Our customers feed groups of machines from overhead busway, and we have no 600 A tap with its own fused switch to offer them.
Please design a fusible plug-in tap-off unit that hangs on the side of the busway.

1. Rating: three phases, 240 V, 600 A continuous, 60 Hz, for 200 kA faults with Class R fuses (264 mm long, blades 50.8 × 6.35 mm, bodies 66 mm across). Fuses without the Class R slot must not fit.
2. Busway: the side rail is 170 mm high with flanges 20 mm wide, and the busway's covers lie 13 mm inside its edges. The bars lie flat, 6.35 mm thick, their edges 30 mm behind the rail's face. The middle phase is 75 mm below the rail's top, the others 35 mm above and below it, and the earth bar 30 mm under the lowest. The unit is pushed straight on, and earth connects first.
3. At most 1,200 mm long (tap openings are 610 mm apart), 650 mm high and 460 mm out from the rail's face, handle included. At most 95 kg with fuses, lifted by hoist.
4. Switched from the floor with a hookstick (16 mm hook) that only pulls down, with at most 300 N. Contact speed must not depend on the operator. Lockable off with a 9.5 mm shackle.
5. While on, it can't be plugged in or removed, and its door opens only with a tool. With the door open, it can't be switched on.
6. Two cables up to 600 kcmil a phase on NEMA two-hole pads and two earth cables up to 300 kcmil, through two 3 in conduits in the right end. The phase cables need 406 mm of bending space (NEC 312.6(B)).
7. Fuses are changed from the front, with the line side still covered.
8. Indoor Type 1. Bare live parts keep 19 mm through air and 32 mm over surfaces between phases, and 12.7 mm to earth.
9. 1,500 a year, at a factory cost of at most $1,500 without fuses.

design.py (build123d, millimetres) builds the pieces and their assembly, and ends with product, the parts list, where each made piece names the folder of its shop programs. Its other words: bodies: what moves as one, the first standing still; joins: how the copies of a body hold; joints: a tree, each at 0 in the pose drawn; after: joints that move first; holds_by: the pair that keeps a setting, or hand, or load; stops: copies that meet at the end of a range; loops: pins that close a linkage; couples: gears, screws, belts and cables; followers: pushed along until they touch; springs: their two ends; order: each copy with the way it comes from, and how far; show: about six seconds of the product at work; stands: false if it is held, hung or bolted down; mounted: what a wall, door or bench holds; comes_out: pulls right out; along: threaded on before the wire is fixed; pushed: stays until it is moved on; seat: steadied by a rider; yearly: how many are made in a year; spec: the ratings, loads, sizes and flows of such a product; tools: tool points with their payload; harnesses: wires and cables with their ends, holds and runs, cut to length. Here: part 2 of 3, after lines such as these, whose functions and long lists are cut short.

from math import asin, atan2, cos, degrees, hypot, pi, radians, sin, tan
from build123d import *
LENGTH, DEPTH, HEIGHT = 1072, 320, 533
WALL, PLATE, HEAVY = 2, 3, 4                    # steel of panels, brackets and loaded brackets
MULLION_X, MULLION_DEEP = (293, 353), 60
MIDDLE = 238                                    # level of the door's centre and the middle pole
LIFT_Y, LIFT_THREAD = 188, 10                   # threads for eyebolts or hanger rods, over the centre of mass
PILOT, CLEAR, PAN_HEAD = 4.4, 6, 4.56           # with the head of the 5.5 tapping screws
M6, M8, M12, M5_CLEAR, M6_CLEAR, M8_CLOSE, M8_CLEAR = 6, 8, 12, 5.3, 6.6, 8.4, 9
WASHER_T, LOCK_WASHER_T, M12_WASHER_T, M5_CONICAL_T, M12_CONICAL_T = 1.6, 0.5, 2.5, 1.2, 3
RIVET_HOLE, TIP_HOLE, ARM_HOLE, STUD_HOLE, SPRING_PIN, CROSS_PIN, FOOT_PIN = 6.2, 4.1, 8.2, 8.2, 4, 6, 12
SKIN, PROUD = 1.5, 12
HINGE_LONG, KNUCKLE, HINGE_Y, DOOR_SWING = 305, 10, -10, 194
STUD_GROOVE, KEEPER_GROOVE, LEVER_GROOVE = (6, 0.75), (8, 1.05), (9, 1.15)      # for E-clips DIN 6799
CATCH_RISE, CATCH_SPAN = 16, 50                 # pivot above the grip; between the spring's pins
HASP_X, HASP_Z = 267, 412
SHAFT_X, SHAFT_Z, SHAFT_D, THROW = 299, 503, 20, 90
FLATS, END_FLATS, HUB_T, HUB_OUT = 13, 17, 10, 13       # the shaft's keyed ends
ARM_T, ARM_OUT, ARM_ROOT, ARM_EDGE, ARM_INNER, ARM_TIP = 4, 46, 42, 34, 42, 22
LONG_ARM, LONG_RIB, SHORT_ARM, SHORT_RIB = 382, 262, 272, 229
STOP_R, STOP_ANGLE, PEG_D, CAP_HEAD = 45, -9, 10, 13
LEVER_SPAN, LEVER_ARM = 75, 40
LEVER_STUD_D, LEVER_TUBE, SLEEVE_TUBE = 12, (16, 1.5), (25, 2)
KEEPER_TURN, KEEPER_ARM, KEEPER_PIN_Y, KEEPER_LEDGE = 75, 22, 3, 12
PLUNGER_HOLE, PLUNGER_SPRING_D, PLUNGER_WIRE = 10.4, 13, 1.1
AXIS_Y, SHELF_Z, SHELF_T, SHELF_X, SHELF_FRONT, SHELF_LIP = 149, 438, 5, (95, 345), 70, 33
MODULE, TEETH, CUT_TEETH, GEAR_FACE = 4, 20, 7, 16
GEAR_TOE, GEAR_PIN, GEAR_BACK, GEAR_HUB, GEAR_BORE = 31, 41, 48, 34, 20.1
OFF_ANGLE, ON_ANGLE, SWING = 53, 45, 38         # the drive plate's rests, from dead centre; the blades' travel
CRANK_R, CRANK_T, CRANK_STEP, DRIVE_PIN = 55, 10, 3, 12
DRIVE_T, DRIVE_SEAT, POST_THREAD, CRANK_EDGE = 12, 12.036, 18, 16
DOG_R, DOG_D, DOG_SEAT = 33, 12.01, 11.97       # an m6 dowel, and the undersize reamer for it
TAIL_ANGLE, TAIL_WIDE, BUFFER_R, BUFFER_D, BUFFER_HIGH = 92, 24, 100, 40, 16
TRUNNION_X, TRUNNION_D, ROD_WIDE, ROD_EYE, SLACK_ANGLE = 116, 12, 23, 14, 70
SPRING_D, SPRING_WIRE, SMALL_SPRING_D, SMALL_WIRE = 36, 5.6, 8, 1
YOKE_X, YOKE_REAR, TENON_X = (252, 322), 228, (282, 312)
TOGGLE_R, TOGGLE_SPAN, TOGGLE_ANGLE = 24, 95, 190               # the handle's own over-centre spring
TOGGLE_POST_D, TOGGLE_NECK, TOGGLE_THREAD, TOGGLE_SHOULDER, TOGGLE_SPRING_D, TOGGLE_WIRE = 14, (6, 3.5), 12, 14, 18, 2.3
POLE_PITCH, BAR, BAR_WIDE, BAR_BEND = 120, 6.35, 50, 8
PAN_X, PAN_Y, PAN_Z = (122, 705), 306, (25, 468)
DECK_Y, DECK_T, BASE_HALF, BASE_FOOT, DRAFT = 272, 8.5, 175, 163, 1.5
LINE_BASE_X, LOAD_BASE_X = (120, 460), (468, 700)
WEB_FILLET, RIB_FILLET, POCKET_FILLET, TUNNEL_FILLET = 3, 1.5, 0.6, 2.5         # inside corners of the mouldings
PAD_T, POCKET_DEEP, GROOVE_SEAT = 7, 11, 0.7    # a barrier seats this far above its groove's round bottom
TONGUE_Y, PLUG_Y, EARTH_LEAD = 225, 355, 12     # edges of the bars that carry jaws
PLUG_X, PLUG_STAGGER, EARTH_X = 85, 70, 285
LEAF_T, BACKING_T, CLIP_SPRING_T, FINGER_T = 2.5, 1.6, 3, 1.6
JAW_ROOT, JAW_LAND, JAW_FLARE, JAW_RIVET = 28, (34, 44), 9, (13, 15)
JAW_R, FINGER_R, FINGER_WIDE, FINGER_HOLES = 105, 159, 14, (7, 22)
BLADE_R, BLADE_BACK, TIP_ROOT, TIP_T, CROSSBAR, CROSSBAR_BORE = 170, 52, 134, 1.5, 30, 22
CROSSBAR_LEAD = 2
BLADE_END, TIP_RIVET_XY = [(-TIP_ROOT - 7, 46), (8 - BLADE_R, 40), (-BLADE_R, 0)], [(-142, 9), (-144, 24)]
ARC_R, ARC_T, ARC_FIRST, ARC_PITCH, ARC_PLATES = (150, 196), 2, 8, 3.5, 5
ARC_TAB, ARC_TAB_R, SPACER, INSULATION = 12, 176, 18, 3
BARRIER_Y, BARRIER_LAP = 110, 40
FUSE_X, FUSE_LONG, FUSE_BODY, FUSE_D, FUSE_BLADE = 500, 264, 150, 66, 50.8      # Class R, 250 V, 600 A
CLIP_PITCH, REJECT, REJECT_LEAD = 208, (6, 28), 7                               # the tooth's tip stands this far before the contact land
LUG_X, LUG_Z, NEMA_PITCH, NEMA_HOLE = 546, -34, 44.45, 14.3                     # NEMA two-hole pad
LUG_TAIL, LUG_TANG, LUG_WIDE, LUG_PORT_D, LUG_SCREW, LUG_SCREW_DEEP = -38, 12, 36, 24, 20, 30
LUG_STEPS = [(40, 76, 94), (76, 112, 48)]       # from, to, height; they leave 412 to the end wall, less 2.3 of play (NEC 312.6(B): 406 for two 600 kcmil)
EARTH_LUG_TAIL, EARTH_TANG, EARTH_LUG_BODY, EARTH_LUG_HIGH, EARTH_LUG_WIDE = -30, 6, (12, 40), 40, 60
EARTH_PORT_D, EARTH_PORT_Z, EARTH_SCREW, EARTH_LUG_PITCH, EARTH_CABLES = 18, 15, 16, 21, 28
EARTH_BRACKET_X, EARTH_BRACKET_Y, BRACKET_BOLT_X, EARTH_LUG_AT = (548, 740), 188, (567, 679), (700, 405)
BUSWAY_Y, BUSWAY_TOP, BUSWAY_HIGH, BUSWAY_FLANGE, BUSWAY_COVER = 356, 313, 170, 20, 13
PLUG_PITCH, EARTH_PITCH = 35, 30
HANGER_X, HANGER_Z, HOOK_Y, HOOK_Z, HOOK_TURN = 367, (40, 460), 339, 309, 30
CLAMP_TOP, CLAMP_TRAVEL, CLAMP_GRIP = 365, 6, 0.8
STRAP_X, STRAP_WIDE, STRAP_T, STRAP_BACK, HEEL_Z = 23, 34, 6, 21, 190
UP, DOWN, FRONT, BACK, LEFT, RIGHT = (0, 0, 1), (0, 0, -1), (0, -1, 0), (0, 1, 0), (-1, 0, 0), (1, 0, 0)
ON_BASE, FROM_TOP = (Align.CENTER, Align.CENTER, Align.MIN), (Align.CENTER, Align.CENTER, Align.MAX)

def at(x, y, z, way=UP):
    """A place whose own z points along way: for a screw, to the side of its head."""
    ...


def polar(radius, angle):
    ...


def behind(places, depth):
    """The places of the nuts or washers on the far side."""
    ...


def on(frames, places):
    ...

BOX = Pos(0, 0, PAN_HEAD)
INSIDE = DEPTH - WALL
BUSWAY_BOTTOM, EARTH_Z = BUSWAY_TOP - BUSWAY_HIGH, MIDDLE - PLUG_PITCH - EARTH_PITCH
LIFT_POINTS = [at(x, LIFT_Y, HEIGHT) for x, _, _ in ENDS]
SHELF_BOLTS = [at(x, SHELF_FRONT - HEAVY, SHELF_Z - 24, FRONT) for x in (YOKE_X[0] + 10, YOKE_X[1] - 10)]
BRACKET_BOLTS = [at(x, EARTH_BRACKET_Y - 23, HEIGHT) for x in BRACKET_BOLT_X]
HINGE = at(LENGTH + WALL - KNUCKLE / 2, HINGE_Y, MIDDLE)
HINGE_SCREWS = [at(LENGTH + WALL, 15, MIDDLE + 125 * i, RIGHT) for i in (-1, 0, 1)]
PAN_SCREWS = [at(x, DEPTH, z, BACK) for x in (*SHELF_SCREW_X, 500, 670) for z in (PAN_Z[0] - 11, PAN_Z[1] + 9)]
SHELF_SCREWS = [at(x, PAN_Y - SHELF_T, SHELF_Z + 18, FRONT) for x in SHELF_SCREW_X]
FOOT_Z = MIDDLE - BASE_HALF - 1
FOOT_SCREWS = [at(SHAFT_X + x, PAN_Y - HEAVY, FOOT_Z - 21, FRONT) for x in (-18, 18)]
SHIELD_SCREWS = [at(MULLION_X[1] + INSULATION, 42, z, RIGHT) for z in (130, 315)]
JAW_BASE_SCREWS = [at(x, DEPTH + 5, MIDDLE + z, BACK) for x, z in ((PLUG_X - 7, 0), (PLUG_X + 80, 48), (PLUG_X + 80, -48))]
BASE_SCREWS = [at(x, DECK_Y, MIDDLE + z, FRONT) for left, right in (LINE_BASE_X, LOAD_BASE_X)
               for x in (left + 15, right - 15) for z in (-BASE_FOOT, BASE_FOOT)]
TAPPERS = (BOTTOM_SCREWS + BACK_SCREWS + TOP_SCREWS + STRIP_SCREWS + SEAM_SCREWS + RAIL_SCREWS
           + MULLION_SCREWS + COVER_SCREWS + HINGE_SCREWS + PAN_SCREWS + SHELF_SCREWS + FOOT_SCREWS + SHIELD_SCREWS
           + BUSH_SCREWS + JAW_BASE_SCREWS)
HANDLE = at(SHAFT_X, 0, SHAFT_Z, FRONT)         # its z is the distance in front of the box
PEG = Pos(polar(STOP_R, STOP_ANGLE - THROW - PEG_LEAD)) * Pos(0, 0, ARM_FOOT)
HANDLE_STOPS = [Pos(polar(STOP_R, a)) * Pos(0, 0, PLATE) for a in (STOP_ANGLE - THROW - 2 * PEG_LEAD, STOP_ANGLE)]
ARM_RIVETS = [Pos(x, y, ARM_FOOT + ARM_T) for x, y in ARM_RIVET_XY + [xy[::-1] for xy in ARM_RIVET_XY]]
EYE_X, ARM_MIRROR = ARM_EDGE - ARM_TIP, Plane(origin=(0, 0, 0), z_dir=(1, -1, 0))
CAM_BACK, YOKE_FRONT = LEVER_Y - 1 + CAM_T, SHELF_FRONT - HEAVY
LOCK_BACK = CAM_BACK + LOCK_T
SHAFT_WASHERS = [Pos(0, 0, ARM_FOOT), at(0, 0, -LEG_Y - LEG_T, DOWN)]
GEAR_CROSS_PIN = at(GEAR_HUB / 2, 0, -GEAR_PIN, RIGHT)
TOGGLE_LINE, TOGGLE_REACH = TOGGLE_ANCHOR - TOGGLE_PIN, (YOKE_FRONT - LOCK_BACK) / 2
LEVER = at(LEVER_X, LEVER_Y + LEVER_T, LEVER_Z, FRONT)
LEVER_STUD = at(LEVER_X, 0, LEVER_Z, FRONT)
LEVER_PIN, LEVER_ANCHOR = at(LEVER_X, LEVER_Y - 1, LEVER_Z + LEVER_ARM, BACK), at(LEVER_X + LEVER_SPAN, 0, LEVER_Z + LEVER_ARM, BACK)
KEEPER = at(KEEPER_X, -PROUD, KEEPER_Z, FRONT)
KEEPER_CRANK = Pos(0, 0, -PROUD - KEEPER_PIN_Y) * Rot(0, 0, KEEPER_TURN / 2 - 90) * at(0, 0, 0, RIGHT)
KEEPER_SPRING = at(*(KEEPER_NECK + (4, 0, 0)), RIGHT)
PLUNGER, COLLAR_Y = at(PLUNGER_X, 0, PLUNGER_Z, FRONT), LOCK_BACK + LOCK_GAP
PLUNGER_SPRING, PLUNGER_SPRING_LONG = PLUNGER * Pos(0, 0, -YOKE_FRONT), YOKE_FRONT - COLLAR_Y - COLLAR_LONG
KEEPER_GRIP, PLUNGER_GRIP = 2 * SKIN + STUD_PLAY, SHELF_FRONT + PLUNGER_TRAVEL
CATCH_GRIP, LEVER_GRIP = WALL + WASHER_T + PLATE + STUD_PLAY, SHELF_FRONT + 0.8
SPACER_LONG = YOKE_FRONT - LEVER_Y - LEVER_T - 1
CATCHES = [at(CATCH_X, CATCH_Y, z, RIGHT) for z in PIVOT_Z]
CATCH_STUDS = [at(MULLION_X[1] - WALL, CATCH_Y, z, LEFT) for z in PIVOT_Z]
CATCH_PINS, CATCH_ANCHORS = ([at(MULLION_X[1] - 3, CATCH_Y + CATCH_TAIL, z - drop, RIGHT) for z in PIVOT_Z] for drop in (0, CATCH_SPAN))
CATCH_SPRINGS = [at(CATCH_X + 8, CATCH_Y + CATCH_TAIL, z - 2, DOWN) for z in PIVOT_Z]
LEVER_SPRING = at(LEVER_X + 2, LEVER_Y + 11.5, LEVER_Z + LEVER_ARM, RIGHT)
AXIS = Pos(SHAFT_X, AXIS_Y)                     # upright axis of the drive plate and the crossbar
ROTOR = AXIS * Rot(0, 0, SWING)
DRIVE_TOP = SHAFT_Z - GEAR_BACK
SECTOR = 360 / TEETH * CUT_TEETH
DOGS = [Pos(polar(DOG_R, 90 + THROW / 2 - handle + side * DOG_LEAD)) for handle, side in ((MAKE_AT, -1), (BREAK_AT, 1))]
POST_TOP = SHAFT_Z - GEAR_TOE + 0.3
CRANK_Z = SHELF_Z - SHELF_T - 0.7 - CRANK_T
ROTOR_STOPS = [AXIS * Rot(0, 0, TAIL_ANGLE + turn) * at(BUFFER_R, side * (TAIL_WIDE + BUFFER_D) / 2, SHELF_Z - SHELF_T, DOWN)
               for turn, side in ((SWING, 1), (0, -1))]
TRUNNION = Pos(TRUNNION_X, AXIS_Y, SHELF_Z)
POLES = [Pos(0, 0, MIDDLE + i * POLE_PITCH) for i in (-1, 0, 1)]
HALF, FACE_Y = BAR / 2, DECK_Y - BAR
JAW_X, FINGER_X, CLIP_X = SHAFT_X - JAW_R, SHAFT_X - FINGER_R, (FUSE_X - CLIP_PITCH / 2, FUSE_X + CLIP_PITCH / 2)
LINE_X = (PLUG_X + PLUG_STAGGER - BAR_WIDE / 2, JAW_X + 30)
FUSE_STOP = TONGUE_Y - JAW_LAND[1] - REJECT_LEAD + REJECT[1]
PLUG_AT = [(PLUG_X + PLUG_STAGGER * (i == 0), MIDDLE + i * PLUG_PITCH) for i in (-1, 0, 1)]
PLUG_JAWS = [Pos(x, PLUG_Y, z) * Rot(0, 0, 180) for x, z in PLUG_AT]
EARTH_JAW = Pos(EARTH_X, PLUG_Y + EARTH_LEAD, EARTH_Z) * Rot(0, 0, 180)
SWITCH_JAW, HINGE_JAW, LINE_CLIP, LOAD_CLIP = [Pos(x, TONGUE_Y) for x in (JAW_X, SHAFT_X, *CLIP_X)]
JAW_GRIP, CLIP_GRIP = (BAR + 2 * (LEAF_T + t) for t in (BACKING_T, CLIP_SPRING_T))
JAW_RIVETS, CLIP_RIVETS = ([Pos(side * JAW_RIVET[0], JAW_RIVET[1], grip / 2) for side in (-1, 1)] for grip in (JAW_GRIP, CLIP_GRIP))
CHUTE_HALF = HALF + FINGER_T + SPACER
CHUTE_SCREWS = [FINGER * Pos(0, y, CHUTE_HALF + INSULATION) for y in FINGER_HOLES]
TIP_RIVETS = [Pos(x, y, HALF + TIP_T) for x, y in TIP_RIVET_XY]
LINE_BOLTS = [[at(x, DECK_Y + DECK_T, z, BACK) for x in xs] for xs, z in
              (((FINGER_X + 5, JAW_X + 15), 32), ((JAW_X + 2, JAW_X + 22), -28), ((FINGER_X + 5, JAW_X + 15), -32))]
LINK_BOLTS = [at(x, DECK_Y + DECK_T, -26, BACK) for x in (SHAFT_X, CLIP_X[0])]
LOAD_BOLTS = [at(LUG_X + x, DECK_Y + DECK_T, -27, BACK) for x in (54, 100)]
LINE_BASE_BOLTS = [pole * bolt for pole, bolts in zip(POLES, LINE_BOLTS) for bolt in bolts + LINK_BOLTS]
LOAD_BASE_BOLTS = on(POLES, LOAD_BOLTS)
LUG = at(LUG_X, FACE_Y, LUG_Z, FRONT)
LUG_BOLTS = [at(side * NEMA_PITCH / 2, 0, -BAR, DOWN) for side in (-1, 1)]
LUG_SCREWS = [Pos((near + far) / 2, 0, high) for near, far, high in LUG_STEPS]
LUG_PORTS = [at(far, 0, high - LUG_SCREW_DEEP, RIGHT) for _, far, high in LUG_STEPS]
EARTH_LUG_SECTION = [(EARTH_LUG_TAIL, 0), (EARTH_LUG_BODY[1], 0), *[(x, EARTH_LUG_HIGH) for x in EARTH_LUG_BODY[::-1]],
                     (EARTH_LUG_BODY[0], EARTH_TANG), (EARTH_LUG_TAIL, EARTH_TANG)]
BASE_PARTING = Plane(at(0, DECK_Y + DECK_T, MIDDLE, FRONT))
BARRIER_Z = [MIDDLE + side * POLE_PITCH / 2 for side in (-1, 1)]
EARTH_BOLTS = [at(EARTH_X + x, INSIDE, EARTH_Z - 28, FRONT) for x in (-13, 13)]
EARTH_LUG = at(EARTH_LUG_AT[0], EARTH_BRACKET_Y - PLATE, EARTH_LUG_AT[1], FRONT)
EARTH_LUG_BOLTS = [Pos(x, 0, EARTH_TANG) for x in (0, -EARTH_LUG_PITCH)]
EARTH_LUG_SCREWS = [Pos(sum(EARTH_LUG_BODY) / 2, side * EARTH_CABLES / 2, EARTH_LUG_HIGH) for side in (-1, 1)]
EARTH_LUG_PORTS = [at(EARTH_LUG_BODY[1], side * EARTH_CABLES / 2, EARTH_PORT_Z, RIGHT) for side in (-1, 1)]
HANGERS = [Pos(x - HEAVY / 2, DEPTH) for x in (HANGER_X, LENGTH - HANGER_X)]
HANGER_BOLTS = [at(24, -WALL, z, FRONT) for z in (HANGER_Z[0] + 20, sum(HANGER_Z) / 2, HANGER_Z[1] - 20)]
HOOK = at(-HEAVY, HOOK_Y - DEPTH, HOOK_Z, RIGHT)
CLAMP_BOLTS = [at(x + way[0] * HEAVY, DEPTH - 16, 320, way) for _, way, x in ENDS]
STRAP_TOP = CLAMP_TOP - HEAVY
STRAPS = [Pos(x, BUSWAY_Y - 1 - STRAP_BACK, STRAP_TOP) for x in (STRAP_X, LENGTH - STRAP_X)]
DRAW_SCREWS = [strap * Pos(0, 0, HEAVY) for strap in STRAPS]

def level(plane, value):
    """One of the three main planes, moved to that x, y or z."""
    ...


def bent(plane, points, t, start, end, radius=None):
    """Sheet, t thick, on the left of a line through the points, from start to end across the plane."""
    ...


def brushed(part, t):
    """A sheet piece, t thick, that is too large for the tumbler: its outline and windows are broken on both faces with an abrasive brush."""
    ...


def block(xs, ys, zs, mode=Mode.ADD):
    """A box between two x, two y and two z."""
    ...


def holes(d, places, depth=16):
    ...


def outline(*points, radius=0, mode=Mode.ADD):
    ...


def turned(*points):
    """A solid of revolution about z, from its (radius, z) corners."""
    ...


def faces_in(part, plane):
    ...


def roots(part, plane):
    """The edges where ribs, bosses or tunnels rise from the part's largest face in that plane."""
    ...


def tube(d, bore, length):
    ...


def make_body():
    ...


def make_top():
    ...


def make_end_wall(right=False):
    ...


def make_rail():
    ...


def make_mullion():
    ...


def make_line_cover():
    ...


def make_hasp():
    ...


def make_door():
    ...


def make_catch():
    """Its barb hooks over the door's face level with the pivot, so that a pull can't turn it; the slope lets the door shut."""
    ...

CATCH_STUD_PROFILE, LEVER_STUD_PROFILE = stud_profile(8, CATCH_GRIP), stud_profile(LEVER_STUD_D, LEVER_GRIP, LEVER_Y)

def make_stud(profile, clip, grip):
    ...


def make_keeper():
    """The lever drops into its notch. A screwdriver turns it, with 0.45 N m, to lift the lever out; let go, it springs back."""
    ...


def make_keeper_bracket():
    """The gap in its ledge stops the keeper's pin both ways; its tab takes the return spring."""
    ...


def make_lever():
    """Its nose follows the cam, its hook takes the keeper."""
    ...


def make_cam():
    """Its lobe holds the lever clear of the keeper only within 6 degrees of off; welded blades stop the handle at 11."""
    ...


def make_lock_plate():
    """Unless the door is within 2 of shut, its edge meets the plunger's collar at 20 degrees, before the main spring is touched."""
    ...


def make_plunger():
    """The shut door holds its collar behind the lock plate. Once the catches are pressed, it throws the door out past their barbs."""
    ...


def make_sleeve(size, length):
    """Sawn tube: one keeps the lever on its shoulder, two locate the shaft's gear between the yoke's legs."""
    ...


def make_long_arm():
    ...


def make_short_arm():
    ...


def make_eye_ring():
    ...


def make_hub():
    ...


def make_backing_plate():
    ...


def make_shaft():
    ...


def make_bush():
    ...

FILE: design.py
def make_toggle_rod():
    """Its forks lie in the necks of the two posts."""
    near, far, fork = TOGGLE_SPAN - TOGGLE_R - 1, TOGGLE_LINE.length + 9, TOGGLE_NECK[0] + 0.2
    with BuildPart() as rod:
        with BuildSketch():
            side = [(-5, 10), (TOGGLE_SHOULDER, 10), (TOGGLE_SHOULDER, 6.1), (far, 6.1)]
            outline(*side, *[(x, -y) for x, y in side[::-1]])
            for start, end in ((-10, 0), (near, far)):
                SlotCenterPoint(((start + end) / 2, 0), (end, 0), fork, mode=Mode.SUBTRACT)
        extrude(amount=PLATE / 2, both=True)
    return rod.part


# Snap mechanism
def make_mitre_gear(bored=True):
    """A sector with its cone's apex at the origin. One is pinned to the shaft; the other's ends push the drive plate's dogs."""
    pitch_r = MODULE * TEETH / 2
    cone, tip, root = pitch_r / sin(pi / 4), MODULE, -1.25 * MODULE
    rim, floor = pitch_r + tip * cos(pi / 4), -pitch_r + root * sin(pi / 4)
    with BuildPart() as tooth:
        for size in (1 - GEAR_FACE / cone, 1.2):
            with BuildSketch(Plane((0, size * pitch_r, -size * pitch_r), x_dir=RIGHT, z_dir=(0, -1, 1))):
                with BuildLine():
                    flank = [Vector(half, up) * size for half, up in ((3.85, root - 1), (3, 0), (1.3, tip))]
                    other = [Vector(-p.X, p.Y) for p in flank]
                    ThreePointArc(*flank)
                    ThreePointArc(*other)
                    Line(flank[0], other[0])
                    Line(flank[2], other[2])
                make_face()
        loft(ruled=True)
        with Locations((0, 0, floor - 1)):
            Cylinder(rim, pitch_r, align=ON_BASE, mode=Mode.INTERSECT)
    with BuildPart() as gear:
        root_r = pitch_r + root * cos(pi / 4)
        with BuildSketch(Plane.XZ.rotated((0, 0, 90 - SECTOR / 2))):
            outline((0, -GEAR_BACK), (rim, -GEAR_BACK), (rim, floor), (root_r, floor), (root_r * GEAR_TOE / -floor, -GEAR_TOE), (0, -GEAR_TOE))
        revolve(axis=Axis.Z, revolution_arc=SECTOR)
        with PolarLocations(0, CUT_TEETH, 180 / TEETH - SECTOR / 2, SECTOR):
            add(tooth.part)
        with Locations((0, 0, -GEAR_BACK)):
            Cylinder(GEAR_HUB / 2, GEAR_BACK - GEAR_TOE, align=ON_BASE)
        if bored:
            holes(GEAR_BORE, [Pos(0, 0, -GEAR_TOE)], pitch_r)
            holes(CROSS_PIN, [GEAR_CROSS_PIN], GEAR_HUB)
    return gear.part


def make_drive_plate():
    """Free on the post. The gear has 53 degrees of play between its dogs, so past dead centre it runs away from the handle."""
    with BuildPart() as plate:
        with BuildSketch():
            with BuildLine():
                upper = Line(polar(25, 104), polar(12, 104) - (CRANK_R, 0))
                lower = Line(polar(25, -104), polar(12, -104) - (CRANK_R, 0))
                ThreePointArc(upper @ 0, (25, 0), lower @ 0)
                ThreePointArc(upper @ 1, (-CRANK_R - 12, 0), lower @ 1)
            make_face()
            SlotCenterPoint(DOGS[0].position / 2, DOGS[0].position, 30)
        extrude(amount=-DRIVE_T)
        holes(GEAR_BORE, [Pos()])
        holes(DOG_SEAT, DOGS)
        holes(DRIVE_PIN, [Pos(-CRANK_R, 0)])
    return plate.part


def drive_pin_profile(stock=0):
    """Its seat is ground to s6 for the plate's reamed hole."""
    seat, tail, neck, end = DRIVE_SEAT / 2 + stock, DRIVE_PIN / 2 - 0.1, HEAVY + 0.6, CRANK_Z - 2 - DRIVE_TOP
    return [(0, end), (tail - 0.5, end), (tail, end + 0.5), (tail, -DRIVE_T - 1), (seat, -DRIVE_T), (seat, 0), (7, 0), (7, neck),
            (9, neck), (9, neck + 2.5), (8.5, neck + 3), (0, neck + 3)]


def make_drive_pin():
    return turned(*drive_pin_profile())


def make_guide_rod():
    """Its slot and the shelf's let the plate swing on until the spring is slack: so it is fitted, and then wound in by the plate."""
    span, half = SHAFT_X - TRUNNION_X, ROD_WIDE / 2
    near, far = span - CRANK_R, (polar(CRANK_R, SLACK_ANGLE) - (span, 0)).length
    with BuildPart() as rod:
        with BuildSketch():
            with BuildLine():
                side = Polyline((0, 12), (6, SPRING_D / 2), (ROD_EYE, SPRING_D / 2), (ROD_EYE, half), (far + 11, half), (far + 15, half - 4), (far + 15, 0))
                mirror(side, about=Plane.XZ)
                ThreePointArc((0, 12), (-12, 0), (0, -12))
            make_face()
            Circle(7.15, mode=Mode.SUBTRACT)
            with Locations(((near + far) / 2, 0)):
                SlotCenterToCenter(far - near + 3, TRUNNION_D + 0.4, mode=Mode.SUBTRACT)
        extrude(amount=HEAVY / 2, both=True)
    return rod.part


def make_spring_seat():
    with BuildPart() as seat:
        with BuildSketch():
            Circle(SPRING_D / 2)
            Rectangle(ROD_WIDE + 0.4, HEAVY + 0.4, mode=Mode.SUBTRACT)
        extrude(amount=HEAVY)
    return seat.part


def make_spring(d, wire, length):
    return tube(d, d - 2 * wire, length)


def make_small_spring(span):
    return make_spring(SMALL_SPRING_D, SMALL_WIRE, span - 4)


def trunnion_profile():
    r, long = TRUNNION_D / 2, HEIGHT - WALL - HEAVY - SHELF_Z - 0.5
    return [(0, -8), (3.5, -8), (4, -7.5), (4, 0), (r, 0), (r, long), (4, long), (4, long + 3.5), (3.5, long + HEAVY), (0, long + HEAVY)]


def make_trunnion():
    """Swivels between the shelf and the yoke, and takes the main spring's thrust."""
    return turned(*trunnion_profile())


def post_profile():
    r, collar, top = SHAFT_D / 2, DRIVE_TOP - DRIVE_T - SHELF_Z, POST_TOP - SHELF_Z
    return [(0, -24), (5, -24), (5.95, -23), (5.95, 0), (20, 0), (20, collar), (r, collar), (r, top - 0.5), (r - 0.5, top), (0, top)]


def make_post():
    """The gear and the drive plate turn on its top, the crossbar on its spigot."""
    with BuildPart() as post:
        add(turned(*post_profile()))
        holes(M8, [Pos(0, 0, POST_TOP - SHELF_Z)], POST_THREAD)
    return post.part


def make_shelf():
    under = SHELF_Z - SHELF_T
    with BuildPart() as shelf:
        section = [(SHELF_FRONT + SHELF_T, SHELF_Z - SHELF_LIP), (SHELF_FRONT + SHELF_T, under), (PAN_Y, under), (PAN_Y, SHELF_Z + 30)]
        add(bent(Plane.YZ, section, SHELF_T, *SHELF_X))
        with BuildSketch(Plane(AXIS * Pos(0, 0, SHELF_Z))):
            SlotArc(Edge.make_circle(CRANK_R, start_angle=174 - ON_ANGLE, end_angle=180 + SLACK_ANGLE), DRIVE_PIN + 2)
            Circle(6.05)
        extrude(amount=-SHELF_T, mode=Mode.SUBTRACT)
        block((TENON_X[0] - 0.15, TENON_X[1] + 0.15), (YOKE_REAR - HEAVY - 0.5, YOKE_REAR + 0.5), (under, SHELF_Z), Mode.SUBTRACT)
        holes(M6_CLEAR, SHELF_BOLTS, HEAVY + SHELF_T)
        holes(CLEAR, SHELF_SCREWS)
        holes(M8_CLOSE, [TRUNNION])
        holes(M12, ROTOR_STOPS)
    return shelf.part


def make_crank():
    """The drive pin runs free in its slot until 15 degrees past dead centre on opening (7 on closing). There the spring gives 26 N m,
    rising to 37, against 14 N m of drag in the greased jaws (28 if dry). Its tail lands on the buffers."""
    first, lost = 180 - ON_ANGLE, OFF_ANGLE + ON_ANGLE - SWING
    with BuildPart() as crank:
        with BuildSketch():
            with BuildLine():
                track = CenterArc((0, 0), CRANK_R, first, lost)
                Polyline(track @ 0, (0, 0), track @ 1)
            make_face()
            offset(amount=CRANK_EDGE)
            Circle(33)
            SlotCenterPoint(polar(BUFFER_R / 2 + 6, TAIL_ANGLE), (0, 0), TAIL_WIDE)
            with Locations((0, -CRANK_STEP / 2)):
                Rectangle(CROSSBAR + 0.3, CROSSBAR + 0.3 - CRANK_STEP, mode=Mode.SUBTRACT)
            SlotArc(track.edge(), DRIVE_PIN + 0.8, mode=Mode.SUBTRACT)
        extrude(amount=CRANK_T)
    return crank.part


def make_buffer():
    return tube(BUFFER_D, M12, BUFFER_HIGH)


def make_crossbar():
    half, top = CROSSBAR / 2, CRANK_Z + CRANK_T
    with BuildPart() as bar:
        block((-half, half), (-half, half), (FOOT_Z, top))
        chamfer(bar.edges().group_by(Axis.Z)[0], CROSSBAR_LEAD)                             # leads it through the blades
        block((-half, half), (half - CRANK_STEP, half), (CRANK_Z, top), Mode.SUBTRACT)      # the crank sits on this step
        holes(FOOT_PIN + 0.1, [Pos(0, 0, top)], CROSSBAR_BORE)
        holes(FOOT_PIN, [at(0, 0, FOOT_Z, DOWN)], CROSSBAR_BORE)
    return bar.part


def make_foot_bracket():
    with BuildPart() as bracket:
        add(bent(Plane.YZ, [(PAN_Y, FOOT_Z - 30), (PAN_Y, FOOT_Z), (AXIS_Y - 20, FOOT_Z)], HEAVY, SHAFT_X - 28, SHAFT_X + 28))
        holes(FOOT_PIN + 0.3, [AXIS * Pos(0, 0, FOOT_Z)])
        holes(M6_CLEAR, FOOT_SCREWS)        # roomy, to set the crossbar's end play
    return bracket.part


# Current path
def make_leaf():
    """Bowed, so that only its land bears on the blade or busbar. All lands and the mechanism's pivots get contact grease."""
    near, far = JAW_LAND
    with BuildPart() as leaf:
        add(bent(Plane.YZ, [(-far - JAW_FLARE, 5), (-far, 0), (-near, 0), (-16, 2.5), (2, 0), (JAW_ROOT, 0)], LEAF_T, -BAR_WIDE / 2, BAR_WIDE / 2))
        holes(RIVET_HOLE, [rivet * Pos(0, 0, -HALF) for rivet in JAW_RIVETS])
    return leaf.part


def make_backing_spring(t=BACKING_T):
    """The fuse clips take a thick one, which holds the fuse against the side force of a fault."""
    with BuildPart() as spring:
        path = [(-sum(JAW_LAND) / 2, LEAF_T), (-16, LEAF_T + 5), (5, LEAF_T), (JAW_ROOT, LEAF_T)]
        add(bent(Plane.YZ, path, t, -22, 22, 4 * t + 0.1))
        holes(RIVET_HOLE, [rivet * Pos(0, 0, -HALF) for rivet in CLIP_RIVETS])
    return spring.part


def make_arcing_finger():
    """Still on the blade's steel tip when the copper has parted."""
    with BuildPart() as finger:
        path = [(-90, 7), (-80, TIP_T), (-75, TIP_T), (-22, 6), (-2, 0), (JAW_ROOT + 1, 0)]
        add(bent(Plane.YZ, path, FINGER_T, -FINGER_WIDE / 2, FINGER_WIDE / 2, 6.5))
        holes(M5_CLEAR, [Pos(0, y, FINGER_T) for y in FINGER_HOLES])
    return finger.part


def tongue(left, right, foot):
    """A bar's foot on the base, with the flange that stands forward to carry jaws."""
    return bent(Plane.YZ, [(DECK_Y, -foot), (DECK_Y, HALF), (TONGUE_Y, HALF)], BAR, left, right, BAR_BEND)


def tooth(x, wide, y):
    """A stop on the tongue's edge."""
    block((x - wide / 2, x + wide / 2), (y, TONGUE_Y), (-HALF, HALF))


def make_outer_line_bar(lower=False):
    plug_z, run = PLUG_PITCH - POLE_PITCH, (-52, -12)
    with BuildPart() as bar:
        add(tongue(*LINE_X, -run[0]))
        block((PLUG_X, LINE_X[0]), (FACE_Y, DECK_Y), run)
        add(bent(Plane.YZ, [(FACE_Y, run[1]), (FACE_Y, plug_z - HALF), (PLUG_Y, plug_z - HALF)], BAR, PLUG_X - BAR_WIDE / 2, PLUG_X + BAR_WIDE / 2, BAR_BEND))
        holes(RIVET_HOLE, on([SWITCH_JAW, POLES[2].inverse() * PLUG_JAWS[2]], JAW_RIVETS))
        holes(M5_CLEAR, CHUTE_SCREWS, 30)
        holes(M6, LINE_BOLTS[2])
        if lower:
            mirror(about=Plane.XY, mode=Mode.REPLACE)
    return bar.part


def make_middle_line_bar():
    left, right = LINE_X
    with BuildPart() as bar:
        add(tongue(right - 36, right, 40))
        block(LINE_X, (TONGUE_Y, TONGUE_Y + JAW_ROOT + 1), (-HALF, HALF))
        block((left, left + BAR_WIDE), (TONGUE_Y, PLUG_Y), (-HALF, HALF))
        holes(RIVET_HOLE, on([SWITCH_JAW, POLES[1].inverse() * PLUG_JAWS[1]], JAW_RIVETS))
        holes(M5_CLEAR, CHUTE_SCREWS, 30)
        holes(M6, LINE_BOLTS[1])
    return bar.part


def make_link_bar():
    with BuildPart() as bar:
        add(tongue(SHAFT_X - BAR_WIDE / 2, CLIP_X[0] + BAR_WIDE / 2, 38))
        tooth(CLIP_X[0], 16, FUSE_STOP)
        holes(RIVET_HOLE, on([HINGE_JAW, LINE_CLIP], JAW_RIVETS))
        holes(M6, LINK_BOLTS)
    return bar.part


def make_load_terminal():
    """Its NEMA two-hole pad lies beside the clip, behind the fuse."""
    left, right, low = CLIP_X[1] - BAR_WIDE / 2, CLIP_X[1] + BAR_WIDE / 2, LUG_Z - LUG_WIDE / 2
    with BuildPart() as bar:
        add(tongue(left, right, -low))
        block((LUG_X + LUG_TAIL, LUG_X + LUG_STEPS[-1][1]), (FACE_Y, DECK_Y), (low, low + LUG_WIDE))
        tooth(CLIP_X[1], 16, FUSE_STOP)
        tooth(CLIP_X[1], REJECT[0], FUSE_STOP - REJECT[1])      # stops a blade without the Class R slot in the clip's mouth
        holes(RIVET_HOLE, on([LOAD_CLIP], JAW_RIVETS))
        holes(NEMA_HOLE, on([LUG], LUG_BOLTS))
        holes(M6, LOAD_BOLTS)
    return bar.part


def make_earth_bar():
    with BuildPart() as bar:
        section = [(PLUG_Y + EARTH_LEAD, EARTH_Z + HALF), (DEPTH, EARTH_Z + HALF), (DEPTH, EARTH_Z - 40)]
        add(bent(Plane.YZ, section, BAR, EARTH_X - BAR_WIDE / 2, EARTH_X + BAR_WIDE / 2, BAR_BEND))
        holes(RIVET_HOLE, on([EARTH_JAW], JAW_RIVETS))
        holes(M8_CLEAR, EARTH_BOLTS)
    return bar.part


def make_blade():
    """Drawn closed. Its round heel stays in the hinge jaw all the way; its sloped nose has room to swing on 10 degrees as the crank lands."""
    with BuildPart() as blade:
        with BuildSketch():
            with BuildLine():
                heel = CenterArc((0, 0), BLADE_BACK, 15, 100)
                Polyline(heel @ 1, (-36, 40), (-70, 40), (-88, BLADE_BACK), (-120, BLADE_BACK), *BLADE_END, polar(28, 260))
                boss = CenterArc((0, 0), 28, 260, 70)
                Line(boss @ 1, heel @ 0)
            make_face()
            Rectangle(CROSSBAR + 0.3, CROSSBAR + 0.3, mode=Mode.SUBTRACT)
        extrude(amount=HALF, both=True)
        holes(TIP_HOLE, TIP_RIVETS)
    return blade.part


def make_arcing_tip():
    with BuildPart() as tip:
        with BuildSketch():
            outline((-TIP_ROOT, 0), *BLADE_END, radius=1.5)
        extrude(amount=TIP_T)
        holes(TIP_HOLE, TIP_RIVETS)
    return tip.part


def make_arc_plate(staked=True):
    (inner, outer), through = ARC_R, CHUTE_HALF + INSULATION
    with BuildPart() as plate:
        with BuildSketch():
            outline((inner, -CHUTE_HALF), (outer, -CHUTE_HALF), (outer, CHUTE_HALF), (inner, CHUTE_HALF), radius=1.5)
            with Locations((inner, 0)):
                SlotOverall(2 * (BLADE_R + 8 - inner), 18, mode=Mode.SUBTRACT)
            with Locations((ARC_TAB_R, 0)):
                for side in (-1, 1):
                    with Locations((0, side * (through - INSULATION / 2))):
                        Rectangle(ARC_TAB, INSULATION)
                    wide, high = (ARC_TAB + 3, 1.6) if staked else (ARC_TAB, 2)
                    with Locations((0, side * (through + high / 2))):
                        Rectangle(wide, high)
        extrude(amount=ARC_T / 2, both=True)
    return plate.part


def make_cheek():
    with BuildPart() as cheek:
        with BuildSketch(Plane(AXIS)):
            outline((-140, 107), (-178, 107), (-204, -30), (-184, -88), (-124, -64), radius=6)
            with PolarLocations(ARC_TAB_R, ARC_PLATES, 180 + ARC_FIRST, ARC_PLATES * ARC_PITCH):
                SlotOverall(ARC_TAB + 1.5, ARC_T + 0.25, mode=Mode.SUBTRACT)
        extrude(amount=INSULATION)
        holes(M5_CLEAR, CHUTE_SCREWS, 30)
    return cheek.part


def make_chute_spacer():
    with BuildPart() as spacer:
        block((-FINGER_WIDE / 2, FINGER_WIDE / 2), (0, JAW_ROOT + 1), (FINGER_T, FINGER_T + SPACER))
        holes(M5_CLEAR, [Pos(0, y, FINGER_T + SPACER) for y in FINGER_HOLES], SPACER)
    return spacer.part


def make_lug(stock=0):
    """NEMA two-hole tang; two cables to 600 kcmil, the rear one clamped first. With stock on its pad, it is the casting."""
    near, far, _ = LUG_STEPS[0]
    with BuildPart() as lug:
        for start, end, high in [(LUG_TAIL, far, LUG_TANG), *[(near, end, high) for _, end, high in LUG_STEPS]]:
            with BuildSketch(Plane.XY.offset(-stock)):
                with Locations(((start + end) / 2, 0)):
                    RectangleRounded(end - start, LUG_WIDE, 4)
            extrude(amount=high + stock, taper=DRAFT)
        if not stock:
            holes(NEMA_HOLE, LUG_BOLTS, BAR + LUG_TANG)
            holes(LUG_PORT_D, LUG_PORTS, far - near)
            holes(LUG_SCREW, LUG_SCREWS, LUG_SCREW_DEEP)
    return lug.part


def make_earth_lug():
    """Two cables to 300 kcmil, one from each conduit."""
    with BuildPart() as lug:
        with BuildSketch(Plane.XZ):
            outline(*EARTH_LUG_SECTION)
        extrude(amount=EARTH_LUG_WIDE / 2, both=True)
        holes(M8_CLOSE, EARTH_LUG_BOLTS)
        holes(EARTH_PORT_D, EARTH_LUG_PORTS, EARTH_LUG_BODY[1] - EARTH_LUG_BODY[0])
        holes(EARTH_SCREW, EARTH_LUG_SCREWS, EARTH_LUG_HIGH - EARTH_PORT_Z)
    return lug.part


def make_earth_bracket():
    top = HEIGHT - WALL
    with BuildPart() as bracket:
        add(bent(Plane.YZ, [(EARTH_BRACKET_Y, EARTH_LUG_AT[1] - EARTH_LUG_WIDE / 2), (EARTH_BRACKET_Y, top), (EARTH_BRACKET_Y - 36, top)], PLATE, *EARTH_BRACKET_X))
        block((0, EARTH_LUG_AT[0] + EARTH_LUG_TAIL - 5), (0, DEPTH), (0, top - 30), Mode.SUBTRACT)      # clear of the upper fuse
        holes(M6_CLEAR, BRACKET_BOLTS)
        holes(M8_CLEAR, on([EARTH_LUG], EARTH_LUG_BOLTS))
    return bracket.part


# Mounting pan and insulation
def make_pan():
    (low, high), back = PAN_Z, INSIDE
    with BuildPart() as pan:
        hat = [(back, low - 20), (back, low + WALL), (PAN_Y + WALL, low + WALL), (PAN_Y + WALL, high - WALL), (back, high - WALL), (back, high + 18)]
        add(bent(Plane.YZ, hat, WALL, *PAN_X))
        block((PAN_X[0], PLUG_X + PLUG_STAGGER + 38), (PAN_Y, back), (MIDDLE - 26, MIDDLE + 26), Mode.SUBTRACT)
        holes(PILOT, PAN_SCREWS + SHELF_SCREWS + FOOT_SCREWS, 8)
        holes(PILOT, BASE_SCREWS, 40)
    return pan.part


def make_base(left, right, bolts, notch=None, pads=None):
    """A deck on four webs and four feet, with two grooves for the barriers."""
    parting, middle, long = BASE_PARTING, (left + right) / 2, right - left
    with BuildPart() as base:
        with BuildSketch(parting):
            with Locations((middle, 0)):
                RectangleRounded(long, 2 * BASE_HALF, 8)
            if notch:
                add(notch, mode=Mode.SUBTRACT)
        extrude(amount=DECK_T, taper=DRAFT)
        if pads:
            extrude(parting * pads, amount=-PAD_T, taper=DRAFT)
            fillet(roots(base, parting) + faces_in(base, parting.offset(-PAD_T)).edges(), WEB_FILLET)
        with BuildSketch(parting) as webs:
            with Locations(*[(middle, side * z) for side in (-1, 1) for z in (POLE_PITCH / 2, BASE_FOOT)]):
                SlotOverall(long - 24, 6)
            with Locations((middle, 0)), GridLocations(long - 30, 2 * BASE_FOOT, 2, 2):
                Circle(9)
            fillet(webs.vertices().filter_by(lambda corner: abs(corner.Y) > POLE_PITCH), WEB_FILLET + 1)
        extrude(amount=DECK_Y + DECK_T - PAN_Y, taper=DRAFT)
        fillet(base.edges(Select.LAST).filter_by_position(Axis.Y, DECK_Y, DECK_Y + DECK_T + PAD_T + 1), WEB_FILLET)
        with BuildSketch(parting.offset(DECK_T)):
            with Locations(*[(middle, z - MIDDLE) for z in BARRIER_Z]), GridLocations(0, INSULATION + 4.9, 1, 2):
                SlotOverall(long - 8, 4.5)
        extrude(amount=10, taper=DRAFT)
        fillet(roots(base, parting.offset(DECK_T)), RIB_FILLET)
        holes(M6_CLEAR, bolts, DECK_T)
        with Locations(*BASE_SCREWS):
            Cone(3.6, 3.1, PAN_Y - DECK_Y, align=FROM_TOP, mode=Mode.SUBTRACT)
    return base.part


def make_line_base():
    with BuildSketch() as notch:                # for the middle line bar
        with Locations((PLUG_X + PLUG_STAGGER - 10, 0)):
            RectangleRounded(BAR_WIDE + 30, 30, 5)
    return make_base(*LINE_BASE_X, LINE_BASE_BOLTS, notch.sketch)


def make_load_base():
    """Blind pockets hold the lug bolts' heads by their flats, so that the lugs are tightened from the front."""
    def at_lugs(long, wide, radius):
        with BuildSketch() as shape:
            with Locations((LUG_X, LUG_Z)), GridLocations(0, POLE_PITCH, 1, 3):
                RectangleRounded(NEMA_PITCH + long, wide, radius)
        return shape.sketch

    deck = BASE_PARTING.offset(DECK_T)
    with BuildPart() as base:
        add(make_base(*LOAD_BASE_X, LOAD_BASE_BOLTS, pads=at_lugs(34, 31, 8)))
        for pockets, deep in ((at_lugs(28.5, 25.5, 8), M12_WASHER_T + 0.5), (at_lugs(23, 18.9, 5), POCKET_DEEP)):
            extrude(deck * pockets, amount=-deep, taper=DRAFT, mode=Mode.SUBTRACT)
            fillet(faces_in(base, deck.offset(-deep)).edges(), POCKET_FILLET)
    return base.part


def make_jaw_base():
    """Three tunnels shroud the plug jaws where they pass the back wall."""
    parting = level(Plane.XZ, DEPTH)
    with BuildPart() as base:
        with BuildSketch(parting):
            with Locations((PLUG_X + PLUG_STAGGER / 2 + 2, MIDDLE)):
                RectangleRounded(PLUG_STAGGER + 84, 2 * PLUG_PITCH + 52, 6)
        extrude(amount=-5, taper=DRAFT)
        for mode, size, taper in ((Mode.ADD, (66, 40, TUNNEL_FILLET + 5), 1), (Mode.SUBTRACT, (56, 30, TUNNEL_FILLET), -1)):
            for reach in (24, DEPTH + 2 - BUSWAY_Y):
                with BuildSketch(parting):
                    with Locations(*PLUG_AT):
                        RectangleRounded(*size)
                extrude(amount=reach, taper=taper, mode=mode)
        fillet(roots(base, parting) + roots(base, parting.offset(-5)), TUNNEL_FILLET)
        holes(CLEAR, JAW_BASE_SCREWS)
    return base.part


def make_barrier():
    left, right, back = LINE_BASE_X[0], LOAD_BASE_X[1], DECK_Y - GROOVE_SEAT
    with BuildPart() as barrier:
        with BuildSketch():
            outline((left, back), (left, 250), (90, 250), (90, 30), (270, 30), (330, BARRIER_Y), (right, BARRIER_Y), (right, back), radius=4)
            with Locations(AXIS):
                Circle(CROSSBAR * 0.75, mode=Mode.SUBTRACT)
            with Locations((MULLION_X[1] + INSULATION / 2, BARRIER_Y)):     # halved into the line shield
                SlotOverall(2 * (BARRIER_LAP + 1), INSULATION + 0.5, rotation=90, mode=Mode.SUBTRACT)
        extrude(amount=INSULATION / 2, both=True)
    return barrier.part


def make_line_shield():
    """Shuts the switch off from the fuse compartment."""
    front, back = MULLION_DEEP + 4, TONGUE_Y + 31
    with BuildPart() as shield:
        with BuildSketch(Plane.YZ.offset(MULLION_X[1])):
            outline((back, 32), (back, 430), (front, 430), (front, 335), (26, 335), (26, 105), (front, 105), (front, 32), radius=4)
            with Locations(*[(back, z) for z in BARRIER_Z]):
                SlotOverall(2 * (back - BARRIER_Y - BARRIER_LAP + 1), INSULATION + 0.5, mode=Mode.SUBTRACT)
            with Locations((back, MIDDLE)), GridLocations(0, POLE_PITCH, 1, 3):
                RectangleRounded(2 * (back - TONGUE_Y + 2), BAR + 4, 2, mode=Mode.SUBTRACT)
        extrude(amount=INSULATION)
        holes(CLEAR, SHIELD_SCREWS)
    return shield.part


# Hanging on the busway
def make_hanger():
    """An angle that stiffens the back wall. Its nose slides over the side rail and levels the jaws before they reach the bars;
    its web then bears on the rail's face."""
    (low, high), top, face = HANGER_Z, BUSWAY_TOP, BUSWAY_Y - DEPTH
    with BuildPart() as hanger:
        add(bent(Plane.XY, [(0, 14), (0, 0), (40, 0)], HEAVY, low, high))
        with BuildSketch(Plane.YZ):
            outline((14, low), (24, low), (face, BUSWAY_BOTTOM - 10), (face, top), (face + 42, top), (face + 56, top + 8),
                    (face + 56, top + 18), (24, high), (14, high))
        extrude(amount=HEAVY)
        holes(M8_CLEAR, HANGER_BOLTS)
        holes(STUD_HOLE, behind([HOOK], 0))
    return hanger.part


def make_hook():
    """Raised to plug the unit on or off; swung down behind the rail's top flange and clamped by its bolt. The pivot is level with
    the flange, so a pull can't lift it. The back wall stops it both ways."""
    wall, top = DEPTH - HOOK_Y, BUSWAY_TOP - HOOK_Z + 1
    face, lip, tip = BUSWAY_Y - HOOK_Y - 4, BUSWAY_Y + BUSWAY_FLANGE + 0.5 - HOOK_Y, top + 2 - BUSWAY_COVER
    with BuildPart() as hook:
        with BuildSketch():
            outline((wall, -24), (-6, -24), (face, -6), (face, top), (lip, top), (lip, tip + 5), (lip + 3, tip), (lip + 14, tip), (lip + 14, top + 16),
                    Vector(wall, 20).rotate(Axis.Z, -HOOK_TURN), (-14, 4))
        extrude(amount=HEAVY)
        holes(STUD_HOLE, [Pos(0, 0, HEAVY)])
    return hook.part


def make_clamp_bracket(right=False):
    """Its nose rests on the side rail, and its flange takes the draw screw."""
    rear, front, low, shoulder = BUSWAY_Y + 13, DEPTH + 3, 290, 348
    with BuildPart() as bracket:
        add(bent(Plane.XZ, [(STRAP_X + 16, CLAMP_TOP), (-HEAVY, CLAMP_TOP), (-HEAVY, shoulder)], HEAVY, front, rear))
        with BuildSketch(Plane.YZ):
            outline((DEPTH - 28, low), (BUSWAY_Y, low), (BUSWAY_Y, BUSWAY_TOP), (rear, BUSWAY_TOP), (rear, shoulder), (DEPTH - 28, shoulder))
        extrude(amount=-HEAVY)
        holes(M8_CLEAR, CLAMP_BOLTS[:1] + DRAW_SCREWS[:1])
        if right:
            mirror(about=Plane.YZ.offset(LENGTH / 2), mode=Mode.REPLACE)
    return bracket.part


def make_clamp_strap():
    """Its toe meets the side rail 0.8 before its head seats under the bracket: it springs to about 900 N, and the seat takes the rest
    of the screw's 20 N m. The heel bears on the back wall and keeps the toe under the rail."""
    half, back, toe, heel = STRAP_WIDE / 2, STRAP_BACK, BUSWAY_BOTTOM + CLAMP_GRIP - STRAP_TOP, HEEL_Z - STRAP_TOP
    wall = DEPTH + 0.2 - STRAPS[0].position.Y
    with BuildPart() as strap:
        add(bent(Plane.YZ, [(back + 24, toe), (back, toe), (back, 0), (wall + 0.3, 0)], STRAP_T, -half, half))
        block((-half, 1), (0, 50), (toe - STRAP_T, heel + 20), Mode.SUBTRACT)
        add(bent(Plane.YZ, [(wall, heel), (back, heel), (back, heel + 20)], STRAP_T, -half, 1 - STRAP_T))
        holes(M8, [Pos()])
    return strap.part


# Bought parts
HEXAGONS = {4: (7, 2.8, 3.2), 5: (8, 3.5, 4.7), 6: (10, 4, 5.2), 8: (13, 5.3, 6.8), 10: (17, 6.4, 8), 12: (18, 7.5, 10.8)}      # across flats, head, nut
LOCK_NUTS = {4: 5, 5: 6.2, 6: 7, 8: 9.2}


def make_bolt(d, length):
    with BuildPart() as bolt:
        with BuildSketch():
            RegularPolygon(HEXAGONS[d][0] / 2, 6, major_radius=False)
        extrude(amount=HEXAGONS[d][1])
        Cylinder(d / 2, length, align=FROM_TOP)
    return bolt.part


def make_nut(d, high=None):
    with BuildPart() as nut:
        with BuildSketch():
            RegularPolygon(HEXAGONS[d][0] / 2, 6, major_radius=False)
            Circle(d / 2, mode=Mode.SUBTRACT)
        extrude(amount=high or HEXAGONS[d][2])
    return nut.part


def make_lock_nut(d):
    with BuildPart() as nut:
        add(make_nut(d))
        add(tube(0.9 * HEXAGONS[d][0], d, LOCK_NUTS[d]))
    return nut.part


def make_weld_stud():
    return turned((0, 0), (3.75, 0), (3.75, 1), (3, 1), (3, 12), (0, 12))


def make_cap_screw(d, length, head):
    return turned((0, d), (head / 2, d), (head / 2, 0), (d / 2, 0), (d / 2, -length), (0, -length))


def make_set_screw(d):
    return turned((0, 0), (d / 2, 0), (d / 2, -d), (0, -d))


def make_tapper(length):
    return turned((0, PAN_HEAD), (3.5, PAN_HEAD), (5.2, 2.6), (5.2, 0), (2.75, 0), (2.75, 4.4 - length), (0.55, -length), (0, -length))


def make_rivet(d, grip):
    head = [(0, 0.6 * d), (0.6 * d, 0.4 * d), (0.875 * d, 0), (d / 2, 0)]
    return turned(*head, *[(r, -grip - z) for r, z in head[::-1]])


def make_pin(d, length):
    return turned((0, 0), (d / 2, 0), (d / 2, length), (0, length))


def make_neck_pin(length):
    neck = length - 3.5
    return turned((0, 0), (2, 0), (2, neck - 0.7), (1.2, neck - 0.7), (1.2, neck + 0.7), (2, neck + 0.7), (2, length), (0, length))


def make_hinge_half(fixed):
    r, knuckles = KNUCKLE / 2, 11
    with BuildPart() as half:
        if fixed:
            block((r - WALL, r), (0, 36), (-HINGE_LONG / 2, HINGE_LONG / 2))
        else:
            block((-r, WALL - r), (0, -HINGE_Y - 1), (-HINGE_LONG / 2, HINGE_LONG / 2))
        Cylinder(r + 0.2, HINGE_LONG, mode=Mode.SUBTRACT)
        for i in range(not fixed, knuckles, 2):
            z, long = (i + 0.5 - knuckles / 2) * HINGE_LONG / knuckles, HINGE_LONG / knuckles - 0.2
            with Locations((0, 0, z)):
                Cylinder(r - 0.05, long)
            block((r - WALL, r) if fixed else (-r, WALL - r), (0, r + 1), (z - long / 2, z + long / 2))
        if fixed:
            Cylinder(2.5, HINGE_LONG)
            holes(CLEAR, on([HINGE.inverse()], HINGE_SCREWS))
        else:
            Cylinder(2.6, HINGE_LONG, mode=Mode.SUBTRACT)
    return half.part


def make_fuse():
    with BuildPart() as fuse:
        Box(FUSE_LONG, FUSE_BLADE, BAR)
        Cylinder(FUSE_D / 2 - 1.5, FUSE_BODY, rotation=(0, 90, 0))
        with GridLocations(FUSE_BODY - 25, 0, 2, 1):
            Cylinder(FUSE_D / 2, 25, rotation=(0, 90, 0))
        with Locations((CLIP_PITCH / 2, FUSE_BLADE / 2)):
            Box(REJECT[0] + 1, 2 * REJECT[1] + 2, BAR, mode=Mode.SUBTRACT)
    return fuse.part


if __name__ == "__main__":
    tapper, base_screw, leaf, backing_spring = make_tapper(13), make_tapper(45), make_leaf(), make_backing_spring()
    jaw_rivet, arm_rivet, tip_rivet = make_rivet(6, JAW_GRIP), make_rivet(8, HUB_T + ARM_T), make_rivet(4, BAR + 2 * TIP_T)
    finger, spacer, cheek, arc_plate = make_arcing_finger(), make_chute_spacer(), make_cheek(), make_arc_plate()
    link_bar, load_terminal, blade, tip, lug, fuse = make_link_bar(), make_load_terminal(), make_blade(), make_arcing_tip(), make_lug(), make_fuse()
    gear, bush, barrier, strap, catch = make_mitre_gear(), make_bush(), make_barrier(), make_clamp_strap(), make_catch()
    hanger = brushed(make_hanger(), HEAVY)
    bolt, nut, small_nut, wide_washer = make_bolt(8, 20), make_lock_nut(8), make_lock_nut(6), tube(24, M8_CLOSE, 2)
    bar_washer, bar_screw = tube(18, 6.4, WASHER_T), make_cap_screw(6, 16, 10)

    clip_spring, clip_rivet = make_backing_spring(CLIP_SPRING_T), make_rivet(6, CLIP_GRIP)
    lock_washer, m12_washer = tube(16, M8_CLOSE, LOCK_WASHER_T), tube(24, 13, M12_WASHER_T)
    LUGS, BLADES, HOOKS = on(POLES, [LUG]), on(POLES, [ROTOR]), on(HANGERS, [HOOK])
    LUG_NUTS = behind(on(LUGS, LUG_BOLTS), BAR + LUG_TANG)
    WIDE_WASHERS = on([HANDLE], SHAFT_WASHERS) + [AXIS * Pos(0, 0, POST_TOP)]
    assembly = Compound(children=[
        BOX * brushed(make_body(), WALL),  # Body-1
        BOX * brushed(make_top(), WALL),  # Top-1
        BOX * brushed(make_end_wall(), WALL),  # Left end wall-1
        BOX * brushed(make_end_wall(right=True), WALL),  # Right end wall-1
        *[BOX * p * Rot(0, 0, 90) * make_nut(LIFT_THREAD) for p in behind(LIFT_POINTS, 2 * WALL)],  # Lifting nut
        BOX * brushed(make_rail(), WALL),  # Top rail-1
        BOX * brushed(make_mullion(), WALL),  # Mullion-1
        BOX * brushed(make_line_cover(), SKIN),  # Line cover-1
        BOX * Pos(HASP_X, -PROUD, HASP_Z) * make_hasp(),  # Padlock bracket-1
        BOX * brushed(make_door(), SKIN),  # Door-1
        BOX * HINGE * make_hinge_half(True),  # Hinge fixed leaf-1
        BOX * HINGE * make_hinge_half(False),  # Hinge door leaf-1
        *[BOX * p * tapper for p in TAPPERS],  # Tapping screw
        *[BOX * p * catch for p in CATCHES],  # Door catch
        *[BOX * p * make_stud(CATCH_STUD_PROFILE, STUD_GROOVE, CATCH_GRIP) for p in CATCH_STUDS],  # Catch stud
        *[BOX * p * tube(16, M8_CLOSE, WASHER_T) for p in behind(CATCH_STUDS, WALL)],  # Catch washer
        *[BOX * p * tube(12, 6, 0.7) for p in behind(CATCH_STUDS, CATCH_GRIP)],  # Stud clip
        *[BOX * p * make_neck_pin(16) for p in CATCH_PINS + CATCH_ANCHORS],  # Catch spring pin
        *[BOX * p * make_small_spring(CATCH_SPAN) for p in CATCH_SPRINGS],  # Catch spring
        BOX * KEEPER * make_keeper(),  # Keeper-1
        BOX * make_keeper_bracket(),  # Keeper bracket-1
        BOX * KEEPER * KEEPER_CRANK * Pos(0, 0, KEEPER_ARM + 3.5 - 30) * make_neck_pin(30),  # Keeper pin-1
        *[BOX * p * tube(16, 8, 1) for p in behind([KEEPER], KEEPER_GRIP) + behind([PLUNGER], PLUNGER_GRIP)],  # Keeper clip
        BOX * PLUNGER * make_plunger(),  # Door plunger-1
        BOX * PLUNGER_SPRING * make_spring(PLUNGER_SPRING_D, PLUNGER_WIRE, PLUNGER_SPRING_LONG),  # Plunger spring-1
        BOX * LEVER * make_lever(),  # Interlock lever-1
        BOX * LEVER_STUD * make_stud(LEVER_STUD_PROFILE, LEVER_GROOVE, LEVER_GRIP),  # Lever stud-1
        BOX * behind([LEVER_STUD], LEVER_GRIP)[0] * tube(18.5, 9, 1.1),  # Lever clip-1
        BOX * LEVER_STUD * Pos(0, 0, -YOKE_FRONT) * make_sleeve(LEVER_TUBE, SPACER_LONG),  # Lever spacer-1
        BOX * LEVER_PIN * make_neck_pin(16),  # Lever pin-1
        BOX * LEVER_ANCHOR * make_pin(SPRING_PIN, 38),  # Lever anchor-1
        BOX * LEVER_ANCHOR * Pos(0, 0, 31) * make_lock_nut(SPRING_PIN),  # Anchor nut-1
        *[BOX * p * make_small_spring(LEVER_SPAN) for p in (LEVER_SPRING, KEEPER_SPRING)],  # Lever spring
        BOX * HANDLE * brushed(make_long_arm(), ARM_T),  # Long arm-1
        BOX * HANDLE * make_short_arm(),  # Short arm-1
        BOX * HANDLE * Pos(EYE_X, -LONG_ARM, ARM_OUT + ARM_T) * make_eye_ring(),  # Eye ring-1
        BOX * HANDLE * make_hub(),  # Hub-1
        *[BOX * HANDLE * p * arm_rivet for p in ARM_RIVETS],  # Arm rivet
        BOX * HANDLE * behind([PEG], 0)[0] * make_pin(PEG_D, 18),  # Stop peg-1
        BOX * HANDLE * make_backing_plate(),  # Backing plate-1
        *[BOX * HANDLE * p * make_cap_screw(8, 16, CAP_HEAD) for p in HANDLE_STOPS],  # Handle stop
        *[BOX * HANDLE * p * nut for p in behind(HANDLE_STOPS, WALL + PLATE)],  # Stop nut
        BOX * HANDLE * make_shaft(),  # Operating shaft-1
        BOX * HANDLE * Pos(0, 0, -CAM_BACK) * make_cam(),  # Interlock cam-1
        BOX * HANDLE * Pos(0, 0, -LOCK_BACK) * make_lock_plate(),  # Lock plate-1
